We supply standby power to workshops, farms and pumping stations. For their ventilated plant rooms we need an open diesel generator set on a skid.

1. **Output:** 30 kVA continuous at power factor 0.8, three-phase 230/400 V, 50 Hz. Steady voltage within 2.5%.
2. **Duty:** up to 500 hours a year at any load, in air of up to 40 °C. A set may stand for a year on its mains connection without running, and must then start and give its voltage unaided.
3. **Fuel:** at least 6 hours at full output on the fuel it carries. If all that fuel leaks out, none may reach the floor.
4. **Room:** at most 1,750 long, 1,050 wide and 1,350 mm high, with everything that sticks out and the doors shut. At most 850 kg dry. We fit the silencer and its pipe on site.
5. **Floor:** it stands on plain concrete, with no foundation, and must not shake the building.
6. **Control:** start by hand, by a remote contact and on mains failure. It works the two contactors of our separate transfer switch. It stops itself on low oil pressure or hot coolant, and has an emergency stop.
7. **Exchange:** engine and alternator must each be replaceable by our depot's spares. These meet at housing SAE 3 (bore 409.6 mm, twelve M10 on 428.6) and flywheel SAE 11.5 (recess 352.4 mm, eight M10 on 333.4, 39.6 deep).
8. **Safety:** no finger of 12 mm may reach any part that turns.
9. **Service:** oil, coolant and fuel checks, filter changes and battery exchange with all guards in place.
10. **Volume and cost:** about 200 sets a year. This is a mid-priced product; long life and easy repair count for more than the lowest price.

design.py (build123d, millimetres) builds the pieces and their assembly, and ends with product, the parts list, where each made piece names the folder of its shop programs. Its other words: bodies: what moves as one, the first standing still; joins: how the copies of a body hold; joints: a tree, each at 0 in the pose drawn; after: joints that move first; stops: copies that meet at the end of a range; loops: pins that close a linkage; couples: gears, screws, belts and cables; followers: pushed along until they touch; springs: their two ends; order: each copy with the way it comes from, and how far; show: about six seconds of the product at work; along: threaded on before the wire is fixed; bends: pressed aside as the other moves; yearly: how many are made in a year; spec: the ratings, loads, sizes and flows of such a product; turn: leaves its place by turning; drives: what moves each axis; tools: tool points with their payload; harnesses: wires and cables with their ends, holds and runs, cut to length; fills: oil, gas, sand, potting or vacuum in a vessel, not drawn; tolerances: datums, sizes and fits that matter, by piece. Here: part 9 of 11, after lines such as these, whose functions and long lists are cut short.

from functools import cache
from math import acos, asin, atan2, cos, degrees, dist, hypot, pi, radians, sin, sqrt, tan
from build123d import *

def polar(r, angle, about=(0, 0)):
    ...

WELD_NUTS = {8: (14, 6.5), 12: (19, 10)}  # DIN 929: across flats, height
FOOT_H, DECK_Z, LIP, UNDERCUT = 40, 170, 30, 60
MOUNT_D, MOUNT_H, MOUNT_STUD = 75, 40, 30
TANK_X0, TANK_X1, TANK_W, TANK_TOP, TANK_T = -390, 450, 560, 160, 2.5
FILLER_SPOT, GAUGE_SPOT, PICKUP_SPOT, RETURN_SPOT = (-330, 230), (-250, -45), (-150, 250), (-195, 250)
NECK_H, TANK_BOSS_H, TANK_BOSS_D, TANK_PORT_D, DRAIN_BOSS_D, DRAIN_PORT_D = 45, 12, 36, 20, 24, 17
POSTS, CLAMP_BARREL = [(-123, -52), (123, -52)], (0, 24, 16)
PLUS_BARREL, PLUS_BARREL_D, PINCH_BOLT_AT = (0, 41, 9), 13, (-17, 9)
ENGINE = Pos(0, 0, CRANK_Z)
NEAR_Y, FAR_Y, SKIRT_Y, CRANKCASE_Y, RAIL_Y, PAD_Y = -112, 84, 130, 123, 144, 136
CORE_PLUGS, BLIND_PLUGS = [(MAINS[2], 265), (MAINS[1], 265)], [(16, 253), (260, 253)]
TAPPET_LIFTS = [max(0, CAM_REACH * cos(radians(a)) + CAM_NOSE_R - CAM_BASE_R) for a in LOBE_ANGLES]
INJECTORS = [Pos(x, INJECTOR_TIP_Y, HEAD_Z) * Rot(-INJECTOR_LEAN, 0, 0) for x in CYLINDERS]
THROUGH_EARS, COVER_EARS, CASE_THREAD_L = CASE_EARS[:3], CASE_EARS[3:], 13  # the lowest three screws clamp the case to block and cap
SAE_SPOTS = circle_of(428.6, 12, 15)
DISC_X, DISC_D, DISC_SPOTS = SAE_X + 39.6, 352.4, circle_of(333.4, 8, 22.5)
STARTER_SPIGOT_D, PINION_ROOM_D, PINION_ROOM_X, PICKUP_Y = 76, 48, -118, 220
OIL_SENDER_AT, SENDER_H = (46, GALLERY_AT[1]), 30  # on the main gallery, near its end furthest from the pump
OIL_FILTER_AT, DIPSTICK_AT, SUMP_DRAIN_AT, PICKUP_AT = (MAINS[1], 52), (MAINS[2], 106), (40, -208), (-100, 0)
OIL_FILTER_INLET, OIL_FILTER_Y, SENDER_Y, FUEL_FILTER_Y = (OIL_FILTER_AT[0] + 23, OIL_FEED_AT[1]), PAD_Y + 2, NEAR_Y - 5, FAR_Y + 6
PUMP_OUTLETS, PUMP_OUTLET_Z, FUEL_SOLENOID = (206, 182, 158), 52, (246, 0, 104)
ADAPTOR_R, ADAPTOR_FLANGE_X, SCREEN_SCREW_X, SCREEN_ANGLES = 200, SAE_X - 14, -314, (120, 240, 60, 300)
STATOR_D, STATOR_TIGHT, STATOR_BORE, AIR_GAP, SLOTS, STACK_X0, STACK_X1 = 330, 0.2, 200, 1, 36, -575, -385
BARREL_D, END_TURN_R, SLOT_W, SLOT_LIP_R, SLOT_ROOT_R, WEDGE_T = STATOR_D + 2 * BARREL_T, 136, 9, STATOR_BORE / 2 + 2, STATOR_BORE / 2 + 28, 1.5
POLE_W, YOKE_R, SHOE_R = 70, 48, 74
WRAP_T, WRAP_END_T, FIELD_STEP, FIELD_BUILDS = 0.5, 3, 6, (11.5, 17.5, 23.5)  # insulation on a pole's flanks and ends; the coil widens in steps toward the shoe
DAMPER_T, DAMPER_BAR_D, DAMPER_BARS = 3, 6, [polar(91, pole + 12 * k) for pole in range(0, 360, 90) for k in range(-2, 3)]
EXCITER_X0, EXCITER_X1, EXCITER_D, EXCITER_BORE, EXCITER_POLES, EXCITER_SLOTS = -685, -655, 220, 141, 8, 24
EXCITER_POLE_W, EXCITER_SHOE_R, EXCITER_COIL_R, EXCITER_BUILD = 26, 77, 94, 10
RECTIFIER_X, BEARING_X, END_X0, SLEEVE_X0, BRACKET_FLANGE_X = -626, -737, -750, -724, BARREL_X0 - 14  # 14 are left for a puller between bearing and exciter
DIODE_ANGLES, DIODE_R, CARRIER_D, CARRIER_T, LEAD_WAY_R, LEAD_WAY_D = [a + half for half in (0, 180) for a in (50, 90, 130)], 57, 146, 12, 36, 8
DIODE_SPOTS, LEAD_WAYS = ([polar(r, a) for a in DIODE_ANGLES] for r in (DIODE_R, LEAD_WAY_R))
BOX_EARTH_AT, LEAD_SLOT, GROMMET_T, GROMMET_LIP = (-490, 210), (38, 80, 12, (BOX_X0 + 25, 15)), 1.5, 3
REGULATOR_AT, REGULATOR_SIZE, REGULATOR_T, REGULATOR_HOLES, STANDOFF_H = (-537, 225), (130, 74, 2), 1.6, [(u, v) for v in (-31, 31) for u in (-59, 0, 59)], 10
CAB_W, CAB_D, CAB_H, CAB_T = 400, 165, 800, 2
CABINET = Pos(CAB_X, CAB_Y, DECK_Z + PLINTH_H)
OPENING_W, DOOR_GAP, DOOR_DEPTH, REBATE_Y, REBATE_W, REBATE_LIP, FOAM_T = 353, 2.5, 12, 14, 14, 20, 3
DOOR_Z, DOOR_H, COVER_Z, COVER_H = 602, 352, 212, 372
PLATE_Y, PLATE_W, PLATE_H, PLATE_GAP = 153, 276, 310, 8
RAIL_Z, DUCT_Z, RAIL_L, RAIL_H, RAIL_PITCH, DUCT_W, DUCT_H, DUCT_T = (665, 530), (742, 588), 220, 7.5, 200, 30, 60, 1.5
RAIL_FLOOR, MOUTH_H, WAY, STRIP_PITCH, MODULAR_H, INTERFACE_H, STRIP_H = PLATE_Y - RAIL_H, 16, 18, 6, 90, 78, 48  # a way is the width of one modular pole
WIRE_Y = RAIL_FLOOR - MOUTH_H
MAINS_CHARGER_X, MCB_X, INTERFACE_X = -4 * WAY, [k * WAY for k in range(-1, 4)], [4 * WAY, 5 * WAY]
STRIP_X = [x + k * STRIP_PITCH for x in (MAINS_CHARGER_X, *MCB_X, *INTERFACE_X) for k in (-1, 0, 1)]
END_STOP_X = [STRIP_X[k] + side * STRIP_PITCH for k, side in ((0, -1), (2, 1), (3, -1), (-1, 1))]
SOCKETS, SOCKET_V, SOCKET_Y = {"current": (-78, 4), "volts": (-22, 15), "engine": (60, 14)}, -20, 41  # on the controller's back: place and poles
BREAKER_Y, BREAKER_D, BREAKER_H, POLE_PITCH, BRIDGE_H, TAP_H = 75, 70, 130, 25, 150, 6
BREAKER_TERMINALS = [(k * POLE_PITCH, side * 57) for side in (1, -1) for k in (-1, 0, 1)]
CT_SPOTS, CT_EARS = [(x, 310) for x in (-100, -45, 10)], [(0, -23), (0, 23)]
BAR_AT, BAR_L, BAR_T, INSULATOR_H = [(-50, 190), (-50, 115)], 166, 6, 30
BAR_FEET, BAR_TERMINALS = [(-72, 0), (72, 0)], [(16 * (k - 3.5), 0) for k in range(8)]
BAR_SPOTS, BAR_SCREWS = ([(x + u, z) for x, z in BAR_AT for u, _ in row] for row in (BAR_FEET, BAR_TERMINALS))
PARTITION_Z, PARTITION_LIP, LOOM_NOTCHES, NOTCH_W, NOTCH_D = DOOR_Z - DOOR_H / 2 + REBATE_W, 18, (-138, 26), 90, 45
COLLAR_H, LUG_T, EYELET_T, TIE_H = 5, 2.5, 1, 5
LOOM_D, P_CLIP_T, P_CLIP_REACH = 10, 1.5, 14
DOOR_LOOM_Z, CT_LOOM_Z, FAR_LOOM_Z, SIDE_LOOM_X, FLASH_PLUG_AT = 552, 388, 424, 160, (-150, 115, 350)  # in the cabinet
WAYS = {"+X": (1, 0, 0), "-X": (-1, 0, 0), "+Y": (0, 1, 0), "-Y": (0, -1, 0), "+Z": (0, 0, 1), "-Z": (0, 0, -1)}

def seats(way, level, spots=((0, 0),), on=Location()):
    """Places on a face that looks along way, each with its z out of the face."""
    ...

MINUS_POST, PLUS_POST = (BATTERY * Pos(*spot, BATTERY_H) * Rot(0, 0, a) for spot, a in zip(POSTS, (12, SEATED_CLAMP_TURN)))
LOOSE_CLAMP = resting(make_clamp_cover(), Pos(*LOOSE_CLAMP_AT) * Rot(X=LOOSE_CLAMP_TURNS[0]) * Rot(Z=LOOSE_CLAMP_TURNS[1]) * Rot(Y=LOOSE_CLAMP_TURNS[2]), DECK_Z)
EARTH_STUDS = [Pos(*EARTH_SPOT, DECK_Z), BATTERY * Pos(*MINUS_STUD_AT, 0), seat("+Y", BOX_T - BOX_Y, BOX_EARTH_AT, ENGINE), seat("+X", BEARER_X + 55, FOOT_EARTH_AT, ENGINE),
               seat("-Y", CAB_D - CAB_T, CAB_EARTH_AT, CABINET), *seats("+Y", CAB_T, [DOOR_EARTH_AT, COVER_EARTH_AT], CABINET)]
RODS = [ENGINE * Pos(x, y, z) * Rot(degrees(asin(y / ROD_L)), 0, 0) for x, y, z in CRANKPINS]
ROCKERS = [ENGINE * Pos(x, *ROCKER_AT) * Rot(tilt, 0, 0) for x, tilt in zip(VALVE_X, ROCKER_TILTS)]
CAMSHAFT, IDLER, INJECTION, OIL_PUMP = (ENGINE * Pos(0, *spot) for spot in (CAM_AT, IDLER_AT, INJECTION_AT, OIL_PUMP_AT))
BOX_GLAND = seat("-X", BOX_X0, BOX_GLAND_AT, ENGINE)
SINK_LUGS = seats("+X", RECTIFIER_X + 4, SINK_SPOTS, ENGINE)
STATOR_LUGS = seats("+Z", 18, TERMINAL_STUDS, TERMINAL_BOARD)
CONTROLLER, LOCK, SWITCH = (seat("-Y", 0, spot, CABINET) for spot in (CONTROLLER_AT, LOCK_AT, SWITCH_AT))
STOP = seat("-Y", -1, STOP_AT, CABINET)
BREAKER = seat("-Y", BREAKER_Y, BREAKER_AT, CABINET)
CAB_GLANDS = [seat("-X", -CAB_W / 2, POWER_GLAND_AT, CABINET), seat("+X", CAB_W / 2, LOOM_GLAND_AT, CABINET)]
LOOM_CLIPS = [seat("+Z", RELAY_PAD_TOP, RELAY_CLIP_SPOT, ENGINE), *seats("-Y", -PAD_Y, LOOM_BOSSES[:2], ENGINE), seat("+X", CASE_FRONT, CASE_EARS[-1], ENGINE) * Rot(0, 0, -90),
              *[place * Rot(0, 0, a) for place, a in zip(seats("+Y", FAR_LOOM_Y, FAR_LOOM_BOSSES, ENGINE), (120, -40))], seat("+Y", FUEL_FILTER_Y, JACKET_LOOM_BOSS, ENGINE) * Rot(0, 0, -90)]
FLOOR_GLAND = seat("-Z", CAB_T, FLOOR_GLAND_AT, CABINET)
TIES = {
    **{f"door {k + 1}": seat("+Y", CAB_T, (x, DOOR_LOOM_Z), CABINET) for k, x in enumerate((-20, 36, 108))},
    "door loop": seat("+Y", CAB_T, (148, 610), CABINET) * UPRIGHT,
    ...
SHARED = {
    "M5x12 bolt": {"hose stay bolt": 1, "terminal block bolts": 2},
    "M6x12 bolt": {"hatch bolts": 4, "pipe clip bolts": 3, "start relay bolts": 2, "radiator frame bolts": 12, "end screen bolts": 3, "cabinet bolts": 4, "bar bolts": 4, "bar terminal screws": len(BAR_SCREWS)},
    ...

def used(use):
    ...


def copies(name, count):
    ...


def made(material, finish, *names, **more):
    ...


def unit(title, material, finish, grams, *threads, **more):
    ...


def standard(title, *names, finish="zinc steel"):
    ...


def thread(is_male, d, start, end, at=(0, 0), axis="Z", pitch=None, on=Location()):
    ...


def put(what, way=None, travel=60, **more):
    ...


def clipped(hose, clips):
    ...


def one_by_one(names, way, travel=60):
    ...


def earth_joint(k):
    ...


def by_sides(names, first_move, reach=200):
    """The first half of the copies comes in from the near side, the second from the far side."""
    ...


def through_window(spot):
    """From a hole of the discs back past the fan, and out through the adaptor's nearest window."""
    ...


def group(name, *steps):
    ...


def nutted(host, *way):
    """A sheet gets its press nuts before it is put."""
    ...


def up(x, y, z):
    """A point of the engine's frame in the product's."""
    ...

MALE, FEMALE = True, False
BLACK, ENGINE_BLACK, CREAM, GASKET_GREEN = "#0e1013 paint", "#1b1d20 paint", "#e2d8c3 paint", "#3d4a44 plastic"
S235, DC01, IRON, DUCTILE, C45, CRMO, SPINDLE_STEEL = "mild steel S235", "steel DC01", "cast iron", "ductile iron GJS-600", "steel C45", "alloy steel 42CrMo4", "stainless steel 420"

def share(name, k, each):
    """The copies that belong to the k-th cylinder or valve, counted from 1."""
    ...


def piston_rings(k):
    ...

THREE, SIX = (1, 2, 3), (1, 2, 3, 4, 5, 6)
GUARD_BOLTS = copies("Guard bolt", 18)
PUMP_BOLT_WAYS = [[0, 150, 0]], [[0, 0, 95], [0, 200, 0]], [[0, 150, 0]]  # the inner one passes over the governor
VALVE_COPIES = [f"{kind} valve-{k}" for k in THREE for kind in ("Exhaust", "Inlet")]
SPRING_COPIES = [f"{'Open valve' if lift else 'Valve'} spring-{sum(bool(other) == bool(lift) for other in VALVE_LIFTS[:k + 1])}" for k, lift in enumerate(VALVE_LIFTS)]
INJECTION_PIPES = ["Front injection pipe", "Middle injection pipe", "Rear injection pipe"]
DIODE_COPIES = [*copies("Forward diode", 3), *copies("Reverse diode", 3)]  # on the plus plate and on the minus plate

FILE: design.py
ROTOR_COPIES = [*copies("Coupling disc", 2), *used("disc bolts"), "Coupling hub-1", "Clamp ring-1", *used("hub bolts"), "Rotor shaft-1", "Rotor fan-1", "Rotor core-1", *copies("Pole insulation", 4), *copies("Field coil", 4), "Rectifier carrier-1",
                *copies("Diode plate", 2), *copies("Diode plate screw", 4), *DIODE_COPIES, "Varistor-1", "Exciter rotor core-1", "Exciter winding-1", "Rear bearing inner ring-1",
                *copies("Hub key", 2), "Core key-1", *copies("Damper plate", 2), *copies("Damper bar", DAMPER_BARS), *copies("Disc spacer", DISC_SPOTS)]
THREAD_LOCKED = {  # the screws that turn, or that would fall into the gears or the sump
    "Crankshaft-1": used("flywheel bolts"), "Flywheel-1": used("disc bolts"), "Coupling hub-1": used("hub bolts"), "Rectifier carrier-1": copies("Diode plate screw", 4),
    "Fan hub-1": copies("Fan bolt", 4), "Camshaft-1": [used("cam gear bolt")[0]], "Injection pump shaft-1": ["Injection pump nut-1"], "Main cap-2": ["Socket screw-5"],
    "Cylinder block-1": ["Idler bolt-1", "Oil filter nipple-1", *copies("Socket screw", 4), *used("timing case bolts")],
}
MCCB = "moulded-case breaker 3-pole 50 A 25 kA with voltage taps"
QUARTER_TURN = "quarter-turn cabinet lock with wing knob, M22"
GENSET_CONTROLLER = "generator controller with display, auto start and mains failure, 12 V 4 W, cut-out 220 x 160"
CAM_SWITCH = "rotary cam switch 16 A, off-on, 2-pole, plate 48 x 48, with pointer knob"
STOP_BUTTON = "emergency stop button 22 mm, low 40 mm head, pull release, 2 NC"
CONTROLLER_FRONT = ["Controller-1", "Controller display-1", "Controller lamp window-1", "Stop key-1", "Start key-1", *copies("Mode key", 6), *copies("Menu key", 5)]


def point(place, x=0, y=0, z=0):
    return list((place * Pos(x, y, z)).position)


def cab(x, y, z):
    return point(CABINET, x, y, z)


def lug(on, d, stud, out, stacked=0, **more):
    return {"on": on, "by": f"ring M{d}", "at": point(stud, z=stacked * LUG_T), "out": list(Vector(WAYS.get(out, out)).normalized()), "row": list(Plane(stud).z_dir), **more}


def bar_lug(bar, way, out):
    """On the neutral or the earth bar, whose screws are counted from 1 and take one conductor each."""
    k = way - 1 + len(BAR_TERMINALS) * (bar == "PE")
    return lug(used("bar terminal screws")[k], 6, BAR_LUGS[k], out)


def wire_end(on, by, at, out, **more):
    return {"on": on, "by": by, "at": at, "out": list(WAYS.get(out, out)), **more}


def post_end(pole):
    place, barrel = {"Minus": (MINUS_POST, CLAMP_BARREL), "Plus": (LOOSE_CLAMP, PLUS_BARREL)}[pole]
    return wire_end(f"{pole} post clamp-1", "lead", point(place, *barrel), tuple(Plane(place).y_dir))


def gland_hold(k):
    place = [*CAB_GLANDS, BOX_GLAND][k - 1]
    return {"by": f"Conduit gland-{k}", "at": point(place, z=14), "along": list(Plane(place).z_dir)}


def clip_hold(k):
    place = LOOM_CLIPS[k - 1]
    return {"by": f"Loom clip-{k}", "at": point(place, 0, -P_CLIP_REACH, LOOM_D / 2 + P_CLIP_T), "along": list(Plane(place).x_dir)}


def tie_mounts(*places):
    """The copies whose names in TIES begin so."""
    return [mount for mount, name in zip(copies("Tie mount", TIES), TIES) if name.startswith(places)]


def tie_holds(d, *places, **more):
    """For a bundle that is d across."""
    return {name: {"tie": tie_mounts(name)[0], "at": point(place, z=TIE_H + d / 2), "along": list(Plane(place).x_dir), **more} for name, place in TIES.items() if name.startswith(places)}


def breakout(at, along):
    return {"at": at, "along": list(Vector(WAYS.get(along, along)).normalized())}


def rail_end(on, x, rail, height, way):
    """The upper or lower terminals of a device."""
    return wire_end(on, "ferrule", cab(x, WIRE_Y, RAIL_Z[rail] + WAYS[way][2] * height / 2), way, row=[1, 0, 0], pitch=STRIP_PITCH)


def strip_end(first, last, way):
    """Neighbours on the terminal strip, counted from 1."""
    return rail_end(f"Rail terminal-{(first + last) // 2}", (STRIP_X[first - 1] + STRIP_X[last - 1]) / 2, 1, STRIP_H, way)


def flash_plug(out, other):
    """One half of the pair at which the leads for the field flash part, beside the power conduit's gland."""
    return {"by": "Mini-Fit 2", "at": cab(*FLASH_PLUG_AT), "out": list(WAYS[out]), "row": [0, 1, 0], "mates": f"{other}.flash"}


def coil_end(on, angle, at, out):
    """A tail of a winding that is turned by the angle about the shaft."""
    place = ENGINE * Rot(angle, 0, 0)
    return wire_end(on, "lead", point(place, *at), tuple(Vector(WAYS[out]).rotate(Axis.X, angle)))


def dressed(*via, **more):
    return {"via": list(via), "dressed": True, **more}


def covered(cover, *runs):
    return [{"via": via, "cover": cover} for via in runs]


def sleeved(line, *via):
    """Ahead of the breaker a conductor has a second insulation."""
    return {"via": list(via), "cover": f"{LINES[line]} sleeve"}


def lead(name, net, size, amps, first, last, *way, cover=None, **more):
    """A harness of one wire."""
    via = ["a", *way, "b"]
    return {"name": name, "ends": {"a": first, "b": last}, "runs": [{"via": via, "cover": cover} if cover else via], "wires": [[net, "a.1", "b.1", size, amps]], **more}


FLASH_AMPS, FLASH_WIRES = 0.45, ("1 mm2 600 V violet", "1 mm2 600 V black")
RATED_AMPS, CHARGE_AMPS, STARTER_CABLE = 43.3, 30, "35 mm2 flex black"
LINES = {"L1": "brown", "L2": "black", "L3": "grey", "N": "blue"}
LINE_LUGS = seats("+Z", 25, BREAKER_TERMINALS[:3], BREAKER)
BAR_LUGS = seats("-Y", PLATE_Y - INSULATOR_H - BAR_T, BAR_SCREWS, CABINET)
TIE_HOSTS = {"Control door-1": ["door"], "Cabinet back-1": ["frame", "left", "right", "transformer", "across"], "Breaker bridge-1": ["bridge"], "Power plate-1": ["bars", "phases"],
             "Control plate-1": ["far", "near"], "Tank lid-1": ["tank"]}
EARTH_WIRE, FIELD_WIRE, EXCITER_WIRE, FIELD_AMPS, EXCITER_AMPS = "16 mm2 flex green-yellow", "1.5 mm2 silicone white", "0.75 mm2 silicone white", 19, 2.2  # 2,280 ampere-turns a pole at full load

# Each device on the upper rail: its copy, place and height. Q1 guards the 12 V, Q2 the mains, Q3 to Q5 the voltage sensing; K1 switches the fuel, K2 the start relay.
DEVICES = {"G1": ("Battery charger-1", MAINS_CHARGER_X, MODULAR_H), **{f"Q{k + 1}": (f"Miniature breaker-{k + 1}", x, MODULAR_H) for k, x in enumerate(MCB_X)},
           **{f"K{k + 1}": (f"Control relay-{k + 1}", x, INTERFACE_H) for k, x in enumerate(INTERFACE_X)}}
NEIGHBOURS = [(a, DEVICES[b][1] - DEVICES[a][1], b) for a, b in zip(DEVICES, list(DEVICES)[1:])]
DROPS = {name: DUCT_Z[0] - RAIL_Z[0] - height / 2 - 4 for name, (_, _, height) in DEVICES.items()}
UPPER_DUCT, LOWER_DUCT = ({"in": duct} for duct in copies("Wiring duct", 2))
PANEL_EARTHS = {"mains PE": 55, "heater PE": 68, "door PE": 85, "transformer PE": 100}  # each has its own lead to the earth bar, with a tail of this length
PANEL_WIRING = {
    "name": "Panel wiring", "after": used("plate nuts")[0],
    "ends": {**{f"{name} {side}": rail_end(on, x, 0, height, way) for name, (on, x, height) in DEVICES.items() for side, way in (("top", "+Z"), ("foot", "-Z"))},
             **{f"X{k}": strip_end(3 * k - 2, 3 * k, "+Z") for k, _ in enumerate(DEVICES, 1)},
             **{name: wire_end("Controller-1", f"pluggable 5.08 {poles}", point(CONTROLLER, u, SOCKET_V, -SOCKET_Y), "-Z", row=[1, 0, 0]) for name, (u, poles) in SOCKETS.items()},
             "switch": wire_end("Control switch body-1", "ferrule", point(SWITCH, 0, 21.5, -25.5), "+Z", row=[1, 0, 0], pitch=14),
             "stop": wire_end("Emergency stop contacts-1", "ferrule", point(STOP, 5, 0, -47), "+Y", row=[0, 0, -1], pitch=28),
             "door earth": lug("Earth stud-6", 8, EARTH_STUDS[5], "+Z", 1),
             **{f"T{k}": wire_end(f"Current transformer-{k}", "ferrule", cab(x, PLATE_Y - 12, z + 15), "+Z", row=[1, 0, 0], pitch=14) for k, (x, z) in zip(THREE, CT_SPOTS)},
             **{f"tap {k}": wire_end("Main breaker-1", "ferrule", point(BREAKER, u, BREAKER_H / 2, TAP_H), "+Z") for k, (u, _) in zip(THREE, BREAKER_TERMINALS)},
             "flash": flash_plug("+Z", "Power conduit"), "N": bar_lug("N", 3, "-Z"), **{name: bar_lug("PE", way, "+Z") for way, name in enumerate(PANEL_EARTHS, 3)}},
    "holds": {**{f"over {name}": breakout(cab(x, WIRE_Y, DUCT_Z[0]), "+X") for name, (_, x, _) in DEVICES.items() if name != "K2"},
              **{f"under {name}": breakout(cab(x, WIRE_Y, DUCT_Z[1]), "+X") for name, (_, x, _) in DEVICES.items()},
              "side": breakout(cab(-145, WIRE_Y, 635), "+Z"), **tie_holds(15, "frame"), **tie_holds(15, "door", after="@door"), **tie_holds(11, "left", "transformer"), **tie_holds(8, "bars", "bridge")},
    "runs": [*[dressed(f"over {a}", length, f"over {b}", **UPPER_DUCT) for a, length, b in NEIGHBOURS[:-1]],
             *[dressed(f"under {a}", length, f"under {b}", **LOWER_DUCT) for a, length, b in NEIGHBOURS],
             *[dressed(f"over {name}", DROPS[name], f"{name} top") for name in list(DEVICES)[:-1]], dressed("over K1", 48, cab(INTERFACE_X[1], WIRE_Y, DUCT_Z[0]), "K2 top"),
             *[dressed(f"under {name}", DROPS[name], f"{name} foot") for name in DEVICES],
             *[dressed(f"under {name}", 30, f"X{k}") for k, name in enumerate(DEVICES, 1)],
             dressed("over G1", 175, cab(-145, WIRE_Y, DUCT_Z[0]), "side", cover="ties"), dressed("under G1", 115, cab(-145, WIRE_Y, DUCT_Z[1]), "side", cover="ties"),
             dressed("under K2", 124, cab(SIDE_LOOM_X, WIRE_Y + 12, DUCT_Z[1]), "frame loop", cover="ties"),
             {"via": ["frame loop", 300, cab(155, 130, 715), cab(150, 45, 715), "door loop"], "cover": "spiral"},
             *[dressed(*via, cover="ties") for via in (["door loop", 92, cab(148, 14, DOOR_LOOM_Z), "door 3"], ["door 3", 72, "door 2"], ["door 2", 56, "door 1"])],
             ["door 3", 115, cab(76, 40, 570), "engine"], ["door 3", 125, cab(85, 70, 530), "stop"], ["door 3", 100, "door earth"],
             ["door 2", 53, "switch"], ["door 2", 120, cab(0, 40, 570), "volts"], ["door 1", 123, cab(-62, 40, 570), "current"],
             *covered("ties", ["side", 115, "left 1"], ["left 1", 106, "left 2"], ["left 2", 62, "transformer 1"], *[[f"transformer {k}", 55, f"transformer {k + 1}"] for k in (1, 2)]),
             *covered("sleeve", ["transformer 3", 85, "transformer 4"], ["transformer 4", 130, cab(100, 145, 350), "bridge"], ["left 2", 114, "left 3"], ["left 3", 113, "left 4"], ["left 4", 90, "bars"]),
             *[[f"transformer {k}", 75, f"T{k}"] for k in THREE], *[["bridge", length, f"tap {k}"] for k, length in zip(THREE, (68, 61, 68))],
             ["left 2", 85, "flash"], ["bars", 55, "N"], *[["bars", length, name] for name, length in PANEL_EARTHS.items()]],
    # Where a chain of live wires passes a clamp, its two wires are crimped in one twin ferrule.
    "wires": [[net, a, b, size, amps] for net, size, amps, *chain in (
        ("SUPPLY", "1.5 mm2 red", 5, "X6.1", "Q1 top.1", "G1 top.1"), ("0V", "1.5 mm2 black", 5, "X5.3", "G1 top.2", "X5.1", "X4.1"), ("0V", "1 mm2 black", 0.6, "X4.1", "K1 foot.2", "K2 foot.2", "engine.1"),
        ("CONTROL", "1 mm2 red", 2.3, "Q1 foot.1", "K1 top.1", "K2 top.1"), ("CONTROL", "1 mm2 red", 0.6, "Q1 foot.1", "switch.1"),
        ("ON", "1 mm2 red", 0.6, "switch.2", "stop.1", "engine.2"), ("SAFE", "1 mm2 red", 0.2, "stop.2", "engine.3"),
        ("FUEL COIL", "0.75 mm2 violet", 0.1, "engine.4", "K1 foot.1"), ("START COIL", "0.75 mm2 violet", 0.1, "engine.5", "K2 foot.1"),
        ("FUEL", "1 mm2 violet", 1.3, "K1 top.2", "X4.2"), ("FUEL", FLASH_WIRES[0], FLASH_AMPS, "X4.2", "flash.1"), ("0V", FLASH_WIRES[1], FLASH_AMPS, "X5.3", "flash.2"),
        ("START", "1 mm2 violet", 1, "K2 top.2", "X5.2"),
        *[(net, "0.75 mm2 white", 0.2, terminal, f"engine.{pin}")
          for net, terminal, pin in (("D+", "X6.3", 6), ("OIL", "X4.3", 7), ("WATER", "X6.2", 8), ("LEVEL", "X3.3", 9), ("SPEED+", "X3.1", 11), ("SPEED-", "X3.2", 12),
                                     ("REMOTE START", "X8.1", 10), ("CLOSE MAINS", "X8.2", 13), ("CLOSE SET", "X8.3", 14))],
        *[(f"MAINS L{k}", "0.75 mm2 orange", 0.1, f"X7.{k}", f"volts.{2 * k + 7}") for k in THREE],  # fused at the transfer switch
        ("MAINS", "1.5 mm2 orange", 2.6, "X1.1", "Q2 top.1"), ("AUX", "1 mm2 orange", 2.6, "G1 foot.1", "Q2 foot.1", "X2.1"), ("MAINS N", "1 mm2 blue", 2.6, "G1 foot.2", "X1.2", "X2.2", "volts.15"),
        *[("PE", "2.5 mm2 green-yellow", 0, f"{name}.1", terminal) for name, terminal in zip(PANEL_EARTHS, ("X1.3", "X2.3", "door earth.1"))],
        *[(line, f"2.5 mm2 {LINES[line]}", 0.1, f"tap {k}.1", f"Q{k + 2} top.1") for k, line in zip(THREE, LINES)],
        *[(f"{line} SENSE", f"0.75 mm2 {LINES[line]}", 0.1, f"Q{k + 2} foot.1", f"volts.{2 * k - 1}") for k, line in zip(THREE, LINES)], ("N", "0.75 mm2 blue", 0.1, "N.1", "volts.7"),
        *[(f"I{k}", "1.5 mm2 grey", 3.6, f"T{k}.1", f"current.{k}") for k in THREE], ("PE", "1.5 mm2 grey", 3.6, "current.4", "T3.2", "T2.2", "T1.2"), ("PE", "1.5 mm2 green-yellow", 0, "T1.2", "transformer PE.1"))
        for a, b in zip(chain, chain[1:])],
}
FAR_LOOM = {
    "name": "Far side loom", "after": "@cabinet",
    "ends": {"heat": strip_end(4, 6, "-Z"), "speed": strip_end(7, 8, "-Z"), "panel": strip_end(9, 12, "-Z"),
             "oil": wire_end("Oil pressure sender-1", "bullet", up(OIL_SENDER_AT[0], FUEL_FILTER_Y + SENDER_H, OIL_SENDER_AT[1]), "+Y"),
             "gauge": wire_end("Fuel gauge-1", "spade 6.3", [GAUGE_SPOT[0], GAUGE_SPOT[1] - 26, TANK_TOP + TANK_BOSS_H + 19], "-Y", row=[1, 0, 0], pitch=10),
             "pickup": wire_end("Speed pickup-1", "lead", up(PICKUP_AT[0], PICKUP_Y + 20, PICKUP_AT[1]), "+Y"),
             "heater": wire_end("Coolant heater-1", "lead", up(CORE_PLUGS[1][0] - 21, FAR_Y + 12, CORE_PLUGS[1][1]), "-X"),
             "solenoid": wire_end("Injection pump-1", "spade 6.3", point(INJECTION, *FUEL_SOLENOID), "+Z", row=[1, 0, 0], pitch=12)},
    "holds": {**tie_holds(12, "far strip", "across", "right", "tank"), **{f"clip {k}": clip_hold(k) for k in (5, 6, 7)},
              "gland": {"by": "Cable gland-1", "at": point(FLOOR_GLAND, z=17), "along": [0, 0, -1]}, "fork": breakout([-58, 180, 370], (0.1, -0.2, 1))},
    "runs": [["far strip", 49, "heat"], ["far strip", 46, "speed"], ["far strip", 49, "panel"],
             *covered("ties", ["far strip", 94, "across"], ["across", 125, "right 3"], ["right 3", 115, "right 2"], ["right 2", 130, "right 1"], ["right 1", 200, cab(85, 100, 45), "gland"]),
             *covered("braid", ["gland", 225, cab(85, 165, -62), "tank 1"], *[[f"tank {k + 1}", length, f"tank {k + 2}"] for k, length in enumerate((126, 119, 120, 102))], ["tank 5", 225, [-56, 208, 240], "fork"]),
             *covered("tape", ["fork", 98, "clip 5"], ["clip 5", 121, "clip 6"], ["clip 6", 200, [112, 125, 590], "clip 7"]),
             ["clip 6", 145, [62, 175, 580], "oil"],
             ["tank 1", 135, "gauge"], ["fork", 235, [-75, 270, 410], [-98, 290, 465], "pickup"], ["clip 7", 89, "heater"], {"via": ["clip 7", 250, [150, 125, 770], [235, 135, 775], "solenoid"], "cover": "sleeve"}],
    "wires": [["LEVEL", "panel.1", "gauge.1", "1 mm2 white", 0.1], ["0V", "panel.2", "gauge.2", "1 mm2 black", 0.1],
              ["FUEL", "panel.3", "solenoid.1", "1 mm2 violet", 1.3], ["0V", "panel.2", "solenoid.2", "1 mm2 black", 1.3], ["OIL", "panel.4", "oil.1", "1 mm2 grey", 0.1]],
    "cables": [{"kind": "3x1 cable", "from": "heat", "to": "heater", "cores": [["AUX", "1", "1", "brown", 2.2], ["MAINS N", "2", "2", "blue", 2.2], ["PE", "3", "3", "green-yellow"]]},
               {"kind": "2x0.5 screened cable", "from": "speed", "to": "pickup", "cores": [["SPEED+", "1", "1", "white", 0.01], ["SPEED-", "2", "2", "brown", 0.01]]}],
}
EXCITER_TAIL_X, FIELD_OVERHANG, FIELD_TAIL_R = EXCITER_X1 + WRAP_END_T + EXCITER_BUILD, WRAP_END_T + FIELD_BUILDS[0], YOKE_R + 4
STATOR_TAILS = [LEAD_SLOT[3][1] + 13 * k - 25 for k in range(4)]
ALTERNATOR_WIRING = [
    *[lead(f"Stator lead {line}", line, f"10 mm2 silicone {colour}", RATED_AMPS, coil_end("Stator winding-1", 0, (LEAD_SLOT[3][0], y, sqrt(END_TURN_R**2 - y**2)), "+Z"),
           lug("Terminal block-1", 6, stud, "-Z"), 198, up(-582, y, 190), up(-520, (y + stud.position.Y) / 2, 190), cover="sleeve", after=used("regulator screws")[0])
      for (line, colour), y, stud in zip(LINES.items(), STATOR_TAILS, STATOR_LUGS)],
    {"name": "Regulator leads", "after": "@rear end",
     "ends": {"supply": {"board": "Regulator board-1", "ref": "J1", "out": [0, 0, -1]}, "field": {"board": "Regulator board-1", "ref": "J2", "out": [0, 0, -1]},
              "tap": {**coil_end("Stator winding-1", -20, (LEAD_SLOT[3][0] + 8, 0, END_TURN_R), "+Z"), "row": [1, 0, 0], "pitch": 3},
              "first": coil_end("Exciter coil-1", 0, (EXCITER_TAIL_X, 8, 89), "+X"), "last": coil_end(f"Exciter coil-{EXCITER_POLES}", -360 / EXCITER_POLES, (EXCITER_TAIL_X, -8, 89), "+X")},
     "holds": {"slot": breakout(up(-600, 44, 170), "+Z"), "back": breakout(up(-629, 44, 122), "+Z")},
     "runs": [*covered("sleeve", ["slot", 44, "tap"], ["slot", 104, up(-560, 70, 184), "supply"], ["slot", 61, "back"]), ["slot", 60, "field"], ["back", 60, "first"], ["back", 70, "last"]],
     "wires": [["TAP", "tap.1", "supply.1", "0.75 mm2 silicone brown", EXCITER_AMPS], ["N", "tap.2", "supply.2", "0.75 mm2 silicone blue", EXCITER_AMPS],
               ["F+", "field.2", "first.1", "0.75 mm2 silicone red", EXCITER_AMPS], ["F-", "field.1", "last.1", "0.75 mm2 silicone black", EXCITER_AMPS]]},
    *[lead(f"Exciter link {k}", f"F{k}", EXCITER_WIRE, EXCITER_AMPS, *[coil_end(f"Exciter coil-{n}", (n - 1) * 360 / EXCITER_POLES, (EXCITER_TAIL_X, y, 89), "+X") for n, y in ((k, -12), (k + 1, 12))],
           56, after="Exciter coil-1") for k in range(1, EXCITER_POLES)],
    *[lead(f"Diode lead {k + 1}", "UVW"[k % 3], FIELD_WIRE, FIELD_AMPS / sqrt(3), coil_end("Exciter winding-1", a, (EXCITER_X1 + 7, 48, 0), "-Y"),
           {**coil_end(DIODE_COPIES[k], a, (RECTIFIER_X + 18, DIODE_R - 1.5, 0), "-Y"), "by": "solder"}, 62, up(RECTIFIER_X - CARRIER_T, *way), up(RECTIFIER_X, *way), after="Exciter winding-1")
      for k, (a, way) in enumerate(zip(DIODE_ANGLES, LEAD_WAYS))],
    *[lead(f"Field {name}", net, FIELD_WIRE, FIELD_AMPS, lug(f"Diode plate screw-{k}", 5, SINK_LUGS[k - 1], out),
           {**coil_end(f"Field coil-{k}", (k - 1) * 90, (STACK_X0 - FIELD_OVERHANG, y, FIELD_TAIL_R), "-X"), "after": "@rectifier"}, *way, after="Diode plate screw-1")
      for name, net, k, out, y, *way in (("plus", "ROTOR+", 1, (0, -2, -1), 28, 70, up(-602, 36, 16)), ("minus", "ROTOR-", 4, "+Z", 0, 39))],
    *[lead(f"Field link {k}", f"ROTOR{k}", FIELD_WIRE, FIELD_AMPS, *[coil_end(f"Field coil-{n}", (n - 1) * 90, (STACK_X1 + FIELD_OVERHANG, y, FIELD_TAIL_R), "+X") for n, y in ((k, -28), (k + 1, 28))], 51, after="Field coil-1") for k in THREE],
]
EARTHING = [
    lead("Frame earth", "PE", EARTH_WIRE, 0, lug("Earth stud-4", 8, EARTH_STUDS[3], "+Y", 1), lug("Earth stud-1", 8, EARTH_STUDS[0], "-X", 1), 340, [-422, 215, 290], [-410, 315, 195]),
    lead("Cabinet earth", "PE", EARTH_WIRE, 0, bar_lug("PE", 2, "-Z"), lug("Earth stud-5", 8, EARTH_STUDS[4], "+X", 2), 105, after=used("plate nuts")[0]),
    lead("Cover earth", "PE", "6 mm2 flex green-yellow", 0, lug("Earth stud-5", 8, EARTH_STUDS[4], "-X", 1), lug("Earth stud-7", 8, EARTH_STUDS[6], "-X", 1),
         260, cab(-172, 120, 50), cab(-150, 45, 90), after=used("plate nuts")[0]),
    lead("Neutral link", "N>PE", EARTH_WIRE, 0, bar_lug("N", 8, "-Z"), bar_lug("PE", 8, "+Z"), 53, after=used("plate nuts")[0]),
]

SKID_ORDER = [
    put("Drip floor-1"), put("Side rail-1", "-Y"), put("Side rail-2", "+Y"), put("Crossmember-1", "+Z", 130), put("End plate-1", "+X"), put("End plate-2", "-X"),
    put([*copies("Gusset", 4), *copies("Deck stay", 4)], "+Z", 130), group("front deck", *nutted("Front deck-1"), put([*copies("Weld nut", 8), "Mount weld nut-1"], "-Z")),
    group("rear deck", put("Rear deck-1"), put("Mount weld nut-2", "-Z")), group("bearer", put("Bearer-1"), put(share("Mount weld nut", 2, 2), "-Z")),
    put("@front deck", "+Z"), put("@rear deck", "+Z"), put("@bearer", "+Z"), put("Earth stud-1", "+Z"),
    put(copies("Foot", 4), "-Z"), *by_sides(used("foot nuts"), (0, 0, 30)), *one_by_one(earth_joint(1)[1:], "+Z"),
    put(copies("Rubber mount", 4), "+Z"),
    group("tank", put("Tank shell-1"), put([*copies("Tank end", 2), "Tank baffle-1"], "+Z", 120), put("Tank lid-1", "+Z"), put(["Filler neck-1", *copies("Tank boss", 3)], "+Z"),
          *one_by_one(["Drain boss-1", used("drain plugs")[0]], "-X"), *one_by_one(["Drain boss-2", used("drain plugs")[1]], "+X")),
    put("@tank", "+Z", 200), *one_by_one(["Tank boss-4", used("drain plugs")[2]], "-Z"),
    put([*copies("Dip tube", 2), "Fuel gauge-1", "Filler cap-1", *tie_mounts("tank")], "+Z", 130),
]

BATTERY_ORDER = [
    group("tray", put("Battery tray-1"), put(["Earth stud-2", "Battery clamp-2"], "+Z"), put(used("battery bolts")[2:], "-Z"), put(copies("Battery nut", 2), "+Z")),
    put("@tray", path=[[0, 0, 7], [0, -330, 0]]), *one_by_one(earth_joint(2)[1:], "+Z", 25),
    put("Battery-1", "-Y", 250), put("Battery clamp-1", "-Y"), put(used("battery bolts")[:2], "+Z", 30),
    put(["Minus post clamp-1", "Post cap-1"], "+Z", 25),
    group("plus clamp", put("Plus post clamp-1"), put("Plus clamp cover-1", tuple(Plane(LOOSE_CLAMP).y_dir), 80)), put("@plus clamp", "+Z"),
]
ROCKER_STACK = ["Rocker-5", "Rocker pedestal-3", "Rocker-6", "Rocker spacer-1", "Rocker-3", "Rocker pedestal-2", "Rocker-4", "@oil feed", "Rocker-1", "Rocker pedestal-1", "Rocker-2"]
ENGINE_ORDER = [
    put("Cylinder block-1"), put(["Core plug-1", *share("Oil way plug", 2, 2)], "+Y"), put([*copies("Gallery plug", 2), "Oil way plug-1", "Suction plug-1", *share("Dowel", 3, 2)], "+X"),
    put(["Gallery plug-3", "Oil way plug-2", "Cam bore plug-1", *share("Dowel", 2, 2)], "-X"), put(copies("Dowel", 2), "+Z"), put("Pump port plug-1", "-Z"), put(copies("Tappet", 6), "-Z", 330),
    put("Camshaft-1", "+X", 420, aside={f"Tappet-{k}": [0, 0, 9 - lift] for k, lift in zip(SIX, TAPPET_LIFTS)}),
    put("Thrust plate-1", "+X"), put(share("Socket screw", 1, 2), "+X"), *one_by_one(["Relief ball-1", "Relief spring-1", "Relief plug-1"], "-Z"),
    put([*copies("Main shell", 3), "Thrust shell-1"], "-Z", 150), put("Crankshaft-1", "-Z", 220), put([*copies("Main shell", 6)[3:], "Thrust shell-2"], "-Z", 120),
    put([*copies("Main cap", 2), "End main cap-1", "Rear main cap-1"], "-Z", 120), put(copies("Main bolt", 8), "-Z", 130),
    *[step for k in THREE for step in (
        group(f"piston {k}", put(f"Connecting rod-{k}"), put(f"Small end bush-{k}", "+X"), put([f"Rod shell-{2 * k - 1}", *share("Rod dowel", k, 2)], tuple(-Plane(RODS[k - 1]).z_dir)), put(f"Piston-{k}", "+Z", 90), put(f"Piston pin-{k}", "+X", 110),
              put(f"Bore circlip-{2 * k - 1}", "+X"), put(f"Bore circlip-{2 * k}", "-X"), *one_by_one(piston_rings(k)[::-1], "+Z")),
        put(f"@piston {k}", "+Z", 420),
        *[put(what, tuple(-Plane(RODS[k - 1]).z_dir), 170) for what in (f"Rod shell-{2 * k}", f"Rod cap-{k}", share("Rod bolt", k, 2))])],
    group("housing", put("Flywheel housing-1"), put("Housing O-ring-1", "+X")), put("@housing", "-X"), put(copies("Housing bolt", 6), "-X", 180), put("Rear oil seal-1", "-X", 180),
    group("flywheel", put("Flywheel-1"), put("Ring gear-1", "+X")), put("@flywheel", "-X", 160), put(used("flywheel bolts"), "-X", 160),
    group("oil pump", put("Oil pump shaft-1"), put("Inner pump rotor-1", "-X"), *one_by_one(["Outer pump rotor-1", "Oil pump-1", "Oil pump gear-1"], "+X")),
    *one_by_one(["Timing case gasket-1", "Timing case-1", "@oil pump"], "+X", 130), put(share("Socket screw", 2, 2), "+X"),
    put("Injection pump gasket-1", path=[[-10, 0, 0], [0, 150, 0]]), put(["Injection pump-1", "Injection pump shaft-1"], path=[[-55, 0, 0], [0, 150, 0]]),
    *[put(copy, path=[[-30, 0, 0], *way]) for way, *stack in zip(PUMP_BOLT_WAYS, copies("Injection pump washer", 3), used("injection pump bolts")) for copy in stack],
    put(used("timing case bolts"), "+X"), put(["Crank gear key-1", "Cam gear key-1"], path=[[0, 0, 10], [110, 0, 0]]),
    put(["Crank gear-1", "Cam gear-1", "Injection pump gear-1", "Idler hub-1"], "+X", 110),
    group("idler", put("Idler gear-1"), put("Idler bush-1", "+X")), put("@idler", "+X"), put([*copies("Gear washer", 2), "Pump gear washer-1"], "+X"), put([used("cam gear bolt")[0], "Idler bolt-1", "Injection pump nut-1"], "+X", 80),
    *one_by_one(["Timing cover gasket-1", "Timing cover-1"], "+X", 80), put([*used("timing cover bolts"), *copies("Timing cover through bolt", THROUGH_EARS), "Front oil seal-1"], "+X", 80),
    *one_by_one(["Pump gear hatch gasket-1", "Pump gear hatch-1", used("hatch bolts")], "+X"),
    group("strainer", put("Oil strainer-1"), put("Strainer screen-1", "-Z"), put(["Suction pipe-1", "Strainer stay-1"], "+Z")),
    put("@strainer", path=[[-12, 0, 0], [0, 0, -200]]), put("Socket screw-5", "-Z", 160), *one_by_one(["Sump gasket-1", "Sump-1"], "-Z", 150), put(used("sump bolts"), "-Z"), put(used("oil plug")[0], "+Y"),
    group("head", put("Cylinder head-1"), put("Core plug-2", "-X"), put([*copies("Exhaust seat insert", 3), *copies("Inlet seat insert", 3)], "-Z"),
          put(copies("Valve guide", 6), "+Z"), put(copies("Valve stem seal", 6), "+Z"), put(VALVE_COPIES, "-Z", 150), put(SPRING_COPIES, "+Z"), put(copies("Spring retainer", 6), "+Z"),
          *[put(f"Valve collet-{2 * k - half}", path=[[0, 3 * side, 0], [0, 0, 30]], aside={f"Spring retainer-{k}": [0, 0, -10]}) for k in SIX for half, side in ((1, 1), (0, -1))]),
    put("Head gasket-1", "+Z"), put("@head", "+Z"), put(copies("Head bolt", 8), "+Z", 140), put(copies("Pushrod", 6), "+Z", 300),
    group("oil feed", put("Oil feed sleeve-1"), put("Rocker oil pipe-1", tuple(Vector(0, -1, -1).normalized()))),
    group("rocker gear", put("Rocker shaft-1"), put(["Rocker circlip-2", "Rocker shaft plug-1"], "-X"), *one_by_one(ROCKER_STACK, "+X", 330), put(["Rocker circlip-1", "Rocker shaft plug-2"], "+X"),
          *[put(f"{name}-{k}", tuple(Plane(ROCKERS[k - 1]).z_dir)) for name in ("Adjusting screw", "Adjusting nut") for k in SIX]),
    put("@rocker gear", "+Z"), put(copies("Pedestal bolt", 3), "+Z", 90), group("rocker cover", put("Rocker cover-1"), put("Rocker cover gasket-1", "-Z")), put("@rocker cover", "+Z", 90),
    put(used("rocker cover bolts"), "+Z", 90),
]
FITTINGS_ORDER = [
    put([*copies("Exhaust gasket", 3), "Lift pump gasket-1"], "-Y"), put("Inlet gasket-1", "+Y"),
    put(["Near engine foot-1", "Data plate-1", "Exhaust manifold-1", "Lift pump-1", "Lift pump plunger-1", *used("tapping plug"), "Start relay-1"], "-Y", 100),
    put([*used("engine foot bolts")[:2], *copies("Exhaust bolt", 6), *used("lift pump bolts"), *used("start relay bolts")], "-Y", 120),
    put("Dipstick-1", "+Z", 560), put(["Oil filter nipple-1", "Oil pressure sender-1"], "+Y"),
    put(["Far engine foot-1", "Inlet manifold-1", "Oil filter-1", "Fuel filter-1", "Speed pickup-1", "Coolant heater-1"], "+Y", 150),
    put([used("engine foot bolts")[2], used("engine foot bolts")[3], *used("inlet bolts"), *used("filter bolts")[2:]], "+Y", 120),
    put(["Starter motor-1", "Starter solenoid cap-1", "Starter shaft-1", "Starter pinion-1"], path=[[50, 0, 0], [0, -120, 0]]), put(copies("Starter screw", 2), "+X", 35),
    *[put(what, tuple(Plane(INJECTORS[0]).z_dir), 150) for what in (copies("Nozzle washer", 3), copies("Injector", 3), used("injector screws"))],
    *[step for k, pipe in zip(THREE[::-1], INJECTION_PIPES[::-1]) for step in (
        group(f"fuel line {k}", put(share("Union nut", k, 2)), put(f"{pipe}-1", "+Z", 25), put(f"Injection pipe clip-{k}", along=f"{pipe}-1")), put(f"@fuel line {k}", path=[[0, 0, 15], [0, 150, 0]]))],
    put(used("pipe clip bolts"), "+Y"),
    group("feed line", put("Feed pipe-1"), put("Pipe clip-3", along="Feed pipe-1"), *one_by_one([copies("Feed union nut", 2), copies("Cutting ring", 2)], "+X", 25)),
    put("@feed line", path=[[-14, 0, 0], [0, 0, 10], [-70, 0, 0], [-250, 0, 100]]),
    put("Feed clip spacer-1", "-Y", 40), put(used("feed clip bolt")[0], "-X", 40), put("Return union-1", "-Y"),
    put(["Pump return hose-1", *copies("Injector link hose", 2), "Leak-off hose-1"], in_place="threaded"),
    put("Bellows gasket-1", "+Z"), put(["Exhaust bellows-1", "Oil filler cap-1", "Breather valve-1", "Hose tail-1"], "+Z"), put(used("bellows bolts"), "+Z", 30),
    put("Air cleaner bracket-1", "-X"), put(used("cleaner bracket bolts"), "-X"), put("Air cleaner-1", "-X"), put(used("filter bolts")[:2], path=[[20, 0, 0], [0, -100, 0]]),
    put("Air filter element-1", "-Y", 300), put("Air cleaner lid-1", "-Y"), put("Intake hose-1", "+Y"), put(copies("Intake hose clip", 2), along="Intake hose-1"),
    put("Breather hose-1", in_place="threaded"), *clipped("Filter hose", share("Fuel hose clip", 1, 2)),
    group("water pump", put("Water pump-1"), put("Pump inlet spigot-1", "+Y"), put("Bypass spigot-1", "+Z"),
          group("spindle", put("Water pump shaft-1"), *[put([f"Pump bearing {ring} ring-{k}" for ring in ("inner", "outer")], way, 80) for k, way in ((1, "-X"), (2, "+X"))]),
          put("@spindle", "+X", 110), put("Bore circlip-7", "+X"), put("Fan hub-1", "+X"), put(["Face seal-1", "Face seal seat-1"], "-X", 70), put("Impeller-1", "-X")),
    *one_by_one(["Water pump gasket-1", "@water pump", "Pivot bracket-1"], "+X", 120), put([*used("water pump bolts"), *used("bracket bolts")[:2]], "+X", 120),
    put("Bypass hose-1", "+Z"), put(copies("Bypass hose clip", 2), along="Bypass hose-1"),
    group("thermostat housing", put("Thermostat housing-1"), put("Hose tail-2", "-Z")), put("Thermostat gasket-1", "+X"), put("@thermostat housing", path=[[0, 0, 25], [60, 0, 0]]),
    put("Coolant temperature sender-1", "-Y"), *one_by_one(["Thermostat-1", "Water outlet gasket-1", "Water outlet-1"], "+Z"), put(used("water outlet bolts"), "+Z"),
    put(["Lifting eye-1", "Tension strap-1"], "+X", 70), put(["Thermostat housing bolt-1", *used("lifting eye bolts"), *copies("Guard spacer", 2)], "+X", 100),
    put("Pulley key-1", "+Z", 20), *nutted("Guard back-1", "+X"), put(copies("Guard back bolt", 2), "+X", 120),
]
BELT_ORDER = [
    put(["Charging alternator-1", "Charging alternator cover-1", "Charging alternator pulley-1"], "-Y", 120), put(["Pivot bolt-1", used("bracket bolts")[2]], "+X", 90),
    put(["Crank pulley-1", "Fan pulley-1"], "+X", 100), *one_by_one(["Pulley washer-1", "Lock washer-1", "Pulley bolt-1"], "+X"), put("V-belt-1", in_place="wound"),
    put("Fan spacer-1", "+X"), put(["Radiator fan-1", "Fan centre-1"], "+X"), put(copies("Fan bolt", 4), "+X", 190),
]
COOLING_ORDER = [
    put(["Near radiator arm-1", "Far radiator arm-1"], "+X", 120), put(used("radiator arm bolts"), "+X"), *by_sides(copies("Radiator arm nut", 8), (-20, 0, 0)),
    group("radiator", put("Radiator-1"), put("Expansion tank-1", "+Z"), put("Radiator cap-1", "+Z"), *nutted("Near radiator side-1", "-Y"), *nutted("Far radiator side-1", "+Y"),
          put(used("drain plugs")[3], "-Z"), *clipped("Overflow hose", copies("Pipe clip", 2)),
          put(used("radiator bolts")[:2], "-Y"), put(used("radiator bolts")[2:], "+Y"), *nutted("Fan shroud-1", "-X", 100), put("Radiator grille-1", "+X"), put(used("radiator frame bolts")[6:], "+X")),
    put("@radiator", "+X", 200), put(used("radiator frame bolts")[:6], "-Z", 30),
    *clipped("Bottom hose", copies("Bottom hose clip", 2)),
    group("near guard", *nutted("Near fan guard-1"), put(share("Weld nut", 5, 2), "+Y"), put("Belt guard-1", "-Y", 130), put(used("belt guard bolts"), "-Y")),
    put("@near guard", "-Y", 300), *nutted("Far fan guard-1", "+Y", 300), put(GUARD_BOLTS[:3], "-Y"), put(GUARD_BOLTS[:6][3:], "+Y"),
    group("hood", put("Guard hood-1"), *nutted("Hose stay-1", "+Z")), put("@hood", path=[[-2, 0, 2], [0, -600, 0]]), put(GUARD_BOLTS[6:8], "+Z"), put([*GUARD_BOLTS[8:10], *GUARD_BOLTS[14:16]], "-X", 30),
    put("Underguard-1", path=[[0, 0, -65], [400, 0, 0]]), put(GUARD_BOLTS[10:12], "-Z"), put([*GUARD_BOLTS[12:14], *GUARD_BOLTS[16:]], path=[[-12, 0, 0], [0, 0, -110], [400, 0, 0]]),
    put("Top hose-1", in_place="threaded"), put([*copies("Top hose clip", 2), "Hose support clip-1"], along="Top hose-1"), put(used("hose stay bolt")[0], "+Z"),
]
ALTERNATOR_ORDER = [
    group("rectifier", put("Rectifier carrier-1"), put(copies("Diode plate", 2), "+X"), put(["Varistor-1", *DIODE_COPIES], "+X"), put(copies("Diode plate screw", 4), "+X")),
    group("rotor", put("Rotor shaft-1"), put([*copies("Hub key", 2), "Core key-1"], "+Z"),
          group("pole pack", put("Rotor core-1"), put("Damper plate-1", "-X"), put("Damper plate-2", "+X"), put(copies("Damper bar", DAMPER_BARS), "+X", 200)),
          put("@pole pack", "-X", 360), *[put(copies(name, 4), in_place="wound") for name in ("Pole insulation", "Field coil")], put("@rectifier", "-X", 145), put("Exciter rotor core-1", "-X", 100),
          put("Exciter winding-1", in_place="wound"), put(["Rear bearing inner ring-1", "Rear bearing outer ring-1"], "-X"), put("Rotor fan-1", "+X", 140), put("Coupling hub-1", "+X", 70),
          *one_by_one(["Coupling disc-2", "Coupling disc-1", "Clamp ring-1"], "+X"), put(used("hub bolts"), "+X")),
    group("stator", put("Stator barrel-1"), put("Barrel ring-1", "+X"), put("Barrel ring-2", "-X"), put("Alternator foot-1", "-Z"), put("Lifting lug-1", "+Z"),
          *nutted("Terminal box-1", "+Z", 90), *nutted("Terminal box end-1", "+Z", 190), *one_by_one(earth_joint(3), "+Y", 25), *one_by_one(earth_joint(4), "+X", 25),
          group("wound core", put("Stator core-1"), put("Stator winding-1", in_place="wound"), put(copies("Slot wedge", SLOTS), "+X", 250)), put("@wound core", "+X", 320),
          put("Lead grommet-1", "+Z", 150),
          put("Conduit gland-3", "-X"), put("Gland nut-3", "+X", 30), put("Terminal block-1", "+Z", 90), put([*used("terminal block bolts"), *used("terminal washers")], "-X", 30), put(used("terminal nuts"), "-X", 30),
          put(copies("Regulator standoff", len(REGULATOR_HOLES)), "-Y", 20), put("Regulator board-1", path=[[0, -4, 0], [0, 0, 130]]), put(used("regulator screws"), "-Y", 20)),
    group("rear end", put("Exciter stator core-1"), *[put(copies(name, EXCITER_POLES), in_place="wound") for name in ("Exciter pole insulation", "Exciter coil")],
          put("Rear bracket-1", "-X", 80), *one_by_one(["Wave washer-1", "Bearing O-ring-1"], "+X", 125)),
    group("end cover", put("End screen-1"), put("End band-1", "+X")),
    # It is closed standing on end, the rotor lowered in plumb, and offered to the engine with shims in its air gap.
    group("alternator", put("@stator"), put("Alternator adaptor-1", "+X"), *by_sides(used("barrel bolts")[:6], (-30, 0, 0)),
          put("@rear end", "-X", 125), *by_sides(used("barrel bolts")[6:], (30, 0, 0)), put("@rotor", "+X", 540), put("@end cover", "-X", 115), put(used("end screen bolts"), "-X")),
    put("@alternator", "-X", 80), *[put(bolt, path=[[-40, 0, 0], [0, y / 2, z / 2]]) for bolt, (y, z) in zip(used("adaptor bolts"), SAE_SPOTS)],
    *[put(copy, path=through_window(spot)) for spot, *stack in zip(DISC_SPOTS, copies("Disc spacer", 8), used("disc bolts")) for copy in stack],
    *by_sides(copies("Air screen", 2), (-4, 0, 0), 220), *[put(f"Pan screw-{k + 1}", (0, *polar(1, a)), 20) for k, a in enumerate(SCREEN_ANGLES)],
]
LID_ORDER = [group("lid", put("Terminal box lid-1"), put(copies("Lid seal", 2), "-Z")), put("@lid", "+Z"), put(share("Pan screw", 3, 2), "-Y", 30), put(share("Pan screw", 4, 2), "+Y", 30)]
CABINET_ORDER = [
    group("plinth", *nutted("Left plinth cheek-1"), put(["Plinth front-1", "Plinth back-1"], "+X"), *nutted("Right plinth cheek-1", "+X")),
    put("@plinth", "-Y", 250), put(used("plinth bolts"), "+Z", 30),
    group("control plate", *nutted("Control plate-1"), put([*copies("DIN rail", 2), *copies("Wiring duct", 2)], "-Y"), put([*used("plate screws")[:8], *tie_mounts("far", "near")], "-Y"),
          *one_by_one(["Battery charger-1", *copies("Miniature breaker", MCB_X), *copies("Control relay", INTERFACE_X), *copies("Rail terminal", STRIP_X), *copies("Rail end stop", END_STOP_X)], "-Y")),
    group("power plate", *nutted("Power plate-1"), *nutted("Breaker bridge-1", "-Y"), put([*copies("Current transformer", 3), *copies("Bar insulator", 4)], "-Y"),
          put(used("plate screws")[8:], "-Y", 90), put(["Main breaker-1", "Breaker toggle-1"], "-Y"), put([*copies("Copper bar", 2), *tie_mounts("bars", "phases")], "-Y"), put(tie_mounts("bridge"), "+Z"),
          put([*copies("Breaker screw", 4), *copies("Breaker terminal screw", 6), *used("bar bolts"), *used("bar terminal washers")], "-Y", 90),
          put(used("bar terminal screws"), "-Y", 90)),
    group("door", *nutted("Control door-1"), *one_by_one(earth_joint(6), "+Y"), put(CONTROLLER_FRONT, "-Y"), put([*copies("Controller clip", 4), *tie_mounts("door")], "+Y"),
          put(["Lock body-1", "Lock knob-1"], "-Y"), *one_by_one(["Lock nut-1", "Lock tongue-1"], "+Y"),
          put("Control switch body-1", "+Y"), put("Control switch plate-1", "-Y"), put(copies("Switch screw", 4), "-Y"), put("Control switch knob-1", "-Y"),
          put(["Emergency stop disc-1", "Legend plate-1", "Small legend plate-1"], "-Y"), put(["Emergency stop body-1", "Emergency stop head-1"], "-Y"), put("Emergency stop nut-1", "+Y"), put("Emergency stop contacts-1", "+Y"),
          put([*copies("Door hinge leaf", 2), *copies("Fixed hinge leaf", 2)], "-Y"), put(copies("Hinge screw", 4), "-Y")),
    group("cabinet", *nutted("Cabinet shell-1"), *nutted("Rebate frame-1", "+Y", 170), put("Partition-1", "+Y", 170), put(copies("Edge trim", LOOM_NOTCHES), "+Y"),
          *nutted("Cabinet back-1", "+Y", 170), put(copies("Plate stud", 8), "+Y"),
          *[put(what, path=[[0, -30, 0], [0, 0, 40], [0, -170, 0]]) for what in earth_joint(5)], put(["Door seal-1", "Cover seal-1"], "-Y"),
          *[put(what, path=[[0, 0, 60], [0, -200, 0]]) for what in ("Gland plate-1", share("Pan screw", 3, 4))], put("Cable gland-1", "-Z"), put("Cable gland nut-1", path=[[0, 0, 60], [0, -200, 0]]),
          *[put(tie_mounts(*places), path=[[0, -40, 0], [x, 0, z], [0, -160, 0]]) for x, z, *places in ((40, 0, "left 1"), (40, -60, "left 2", "left 3", "left 4"), (-40, 0, "right", "frame"), (0, -60, "transformer", "across"))],
          put("Conduit gland-1", "-X"), put("Conduit gland-2", "+X"), *[put(f"Gland nut-{k}", path=[[x, 0, 0], [0, -200, 0]]) for k, x in ((1, 70), (2, -70))],
          put(used("plate spacers"), "-Y", 170), put("@control plate", "-Y", 200), put("@power plate", "-Y", 200), put(used("plate nuts"), "-Y", 170), put(copies("Duct lid", 2), "-Y", 130),
          put("@door", turn={"at": cab(REBATE_W - OPENING_W / 2, REBATE_Y + CAB_T, DOOR_Z), "axis": [0, 0, -1], "angle": 4}, path=[[15, 0, 0], [0, -100, 0]]),  # its tongue hooks behind the frame
          put(copies("Hinge screw", 8)[4:], "-Y")),
    put("@cabinet", "+Z", 250), *[put(used("cabinet bolts")[k::2], path=[[0, 0, 55], [x, 0, 0], [0, -200, 0]]) for k, x in ((0, 60), (1, -60))],
]
CLOSING_ORDER = [group("power cover", put("Power cover-1"), *one_by_one(earth_joint(7), "+Y")), put("@power cover", "-Y"), put([*copies("Cover screw", 4), "Legend plate-2"], "-Y")]
CLIP_ORDER = [
    put("Loom clip-1", "+Z", 30), put("Loom bolt-1", "+Z", 25), put(["Loom clip-2", "Loom clip-3", "Loom fuse-1"], "-Y", 20), put([*copies("Loom bolt", 5)[1:], used("stud washers")[1], "Stud nut-2"], "-Y", 20),
    put(copies("Loom clip", 7)[4:], "+Y", 20), put(copies("Loom bolt", 8)[5:], "+Y", 20),
    put("Loom clip-4", "+X", 20), put(used("cover clip bolt"), "+X", 25), put([used("stud washers")[0], "Stud nut-1"], path=[[20, 0, 0], [0, -150, 0]]),
    *[put(used(use)[k:k + 2], way, 15) for k, way in ((0, "-Z"), (2, "-X")) for use in ("small stud washers", "small stud nuts")],
]

product = {
    "name": "Open skid diesel generator set 30 kVA",
    "yearly": 200,
    "pieces": {
        **made(S235, BLACK, "Drip floor", "Side rail", "End plate", "Gusset", "Deck stay", "Crossmember", "Front deck", "Rear deck", "Bearer", "Cross beam", "Alternator riser",
               "Tank shell", "Tank end", "Tank baffle", "Tank lid", "Filler neck", "Tank boss", "Drain boss", "Battery tray", "Battery clamp"),
        "Foot": unit("machine foot 110 x 40, steel cup on a rubber pad, stud M12, 400 kg", "steel", "#2a2c2e paint", 650, thread(MALE, 12, FOOT_H, FOOT_H + 26)),
        "Rubber mount": unit("rubber buffer mount 75 x 40 M12, two studs 30 mm, 55 Shore A", "rubber NR", "black rubber", 480, thread(MALE, 12, 0, -MOUNT_STUD), thread(MALE, 12, MOUNT_H, MOUNT_H + MOUNT_STUD)),
        "Earth stud": unit("earthing stud M8, 20 high, with contact flange 16 x 2.5 for welding, copper plated", S235, "copper plated steel", 10, thread(MALE, 8, LUG_T, 20)),
        "Filler cap": unit("vented fuel cap M60 x 2 with NBR seal", "PA6", "black plastic", 60, thread(FEMALE, 60, -14, 0, pitch=2)),
        "Dip tube": unit("fuel dip tube M16 x 1.5 with bonded seal and 8 mm hose tail", "brass", "brass", 60, thread(MALE, 16, 0, -10, pitch=1.5)),
        "Fuel gauge": unit("fuel level gauge with sender 10 to 180 ohm, M16 x 1.5", "PA6", "black plastic", 150, thread(MALE, 16, 0, -10, pitch=1.5)),
        "Screw plug": unit("screw plug M16 x 1.5 with sealing ring", "steel", "zinc steel", 35, thread(MALE, 16, 0, -10, pitch=1.5)),
        "Battery": unit("lead-acid starter battery 12 V 90 Ah, case D31", "PP", "#a9adb3 plastic", 22000),
        "Minus post clamp": unit("insulated battery post clamp, minus, 35 mm2", "brass", "#2d62a8 plastic", 60),
        "Plus post clamp": unit("battery post clamp, plus, with pinch bolt and crimp barrel for 35 mm2", "brass", "brass", 105),
        "Plus clamp cover": unit("soft insulating cover for a post clamp, with folding hood", "PVC", "#d8303a plastic", 14, flexible=True),
        "Post cap": unit("transport cap for a plus post", "LDPE", "#c8323c plastic", 3),
        **{name: {"bought": "ISO4017 " + name.split()[0], "finish": "zinc steel"} for name in SHARED if name.endswith("bolt")},
        **standard("ISO4017 M5x10", "Guard bolt", finish="blackened steel"),
        **standard("ISO7045 M4x8", "M4x8 screw"),
        **standard("ISO4762 M6x20", "M6x20 screw"),
        **standard("ISO4032 M6", "M6 nut"),
        **standard("ISO7040 M12", "M12 lock nut"),
        **standard("ISO7089 M12", "Mount washer"),
        **standard("ISO7040 M8", "Battery nut"),
        **{name: unit(f"hexagon weld nut M{d}, DIN 929", S235, "blackened steel", grams, thread(FEMALE, d, 0, WELD_NUTS[d][1])) for name, d, grams in (("Weld nut", 8, 6), ("Mount weld nut", 12, 14))},
        **standard("ISO7045 M5x10", "Pan screw"),
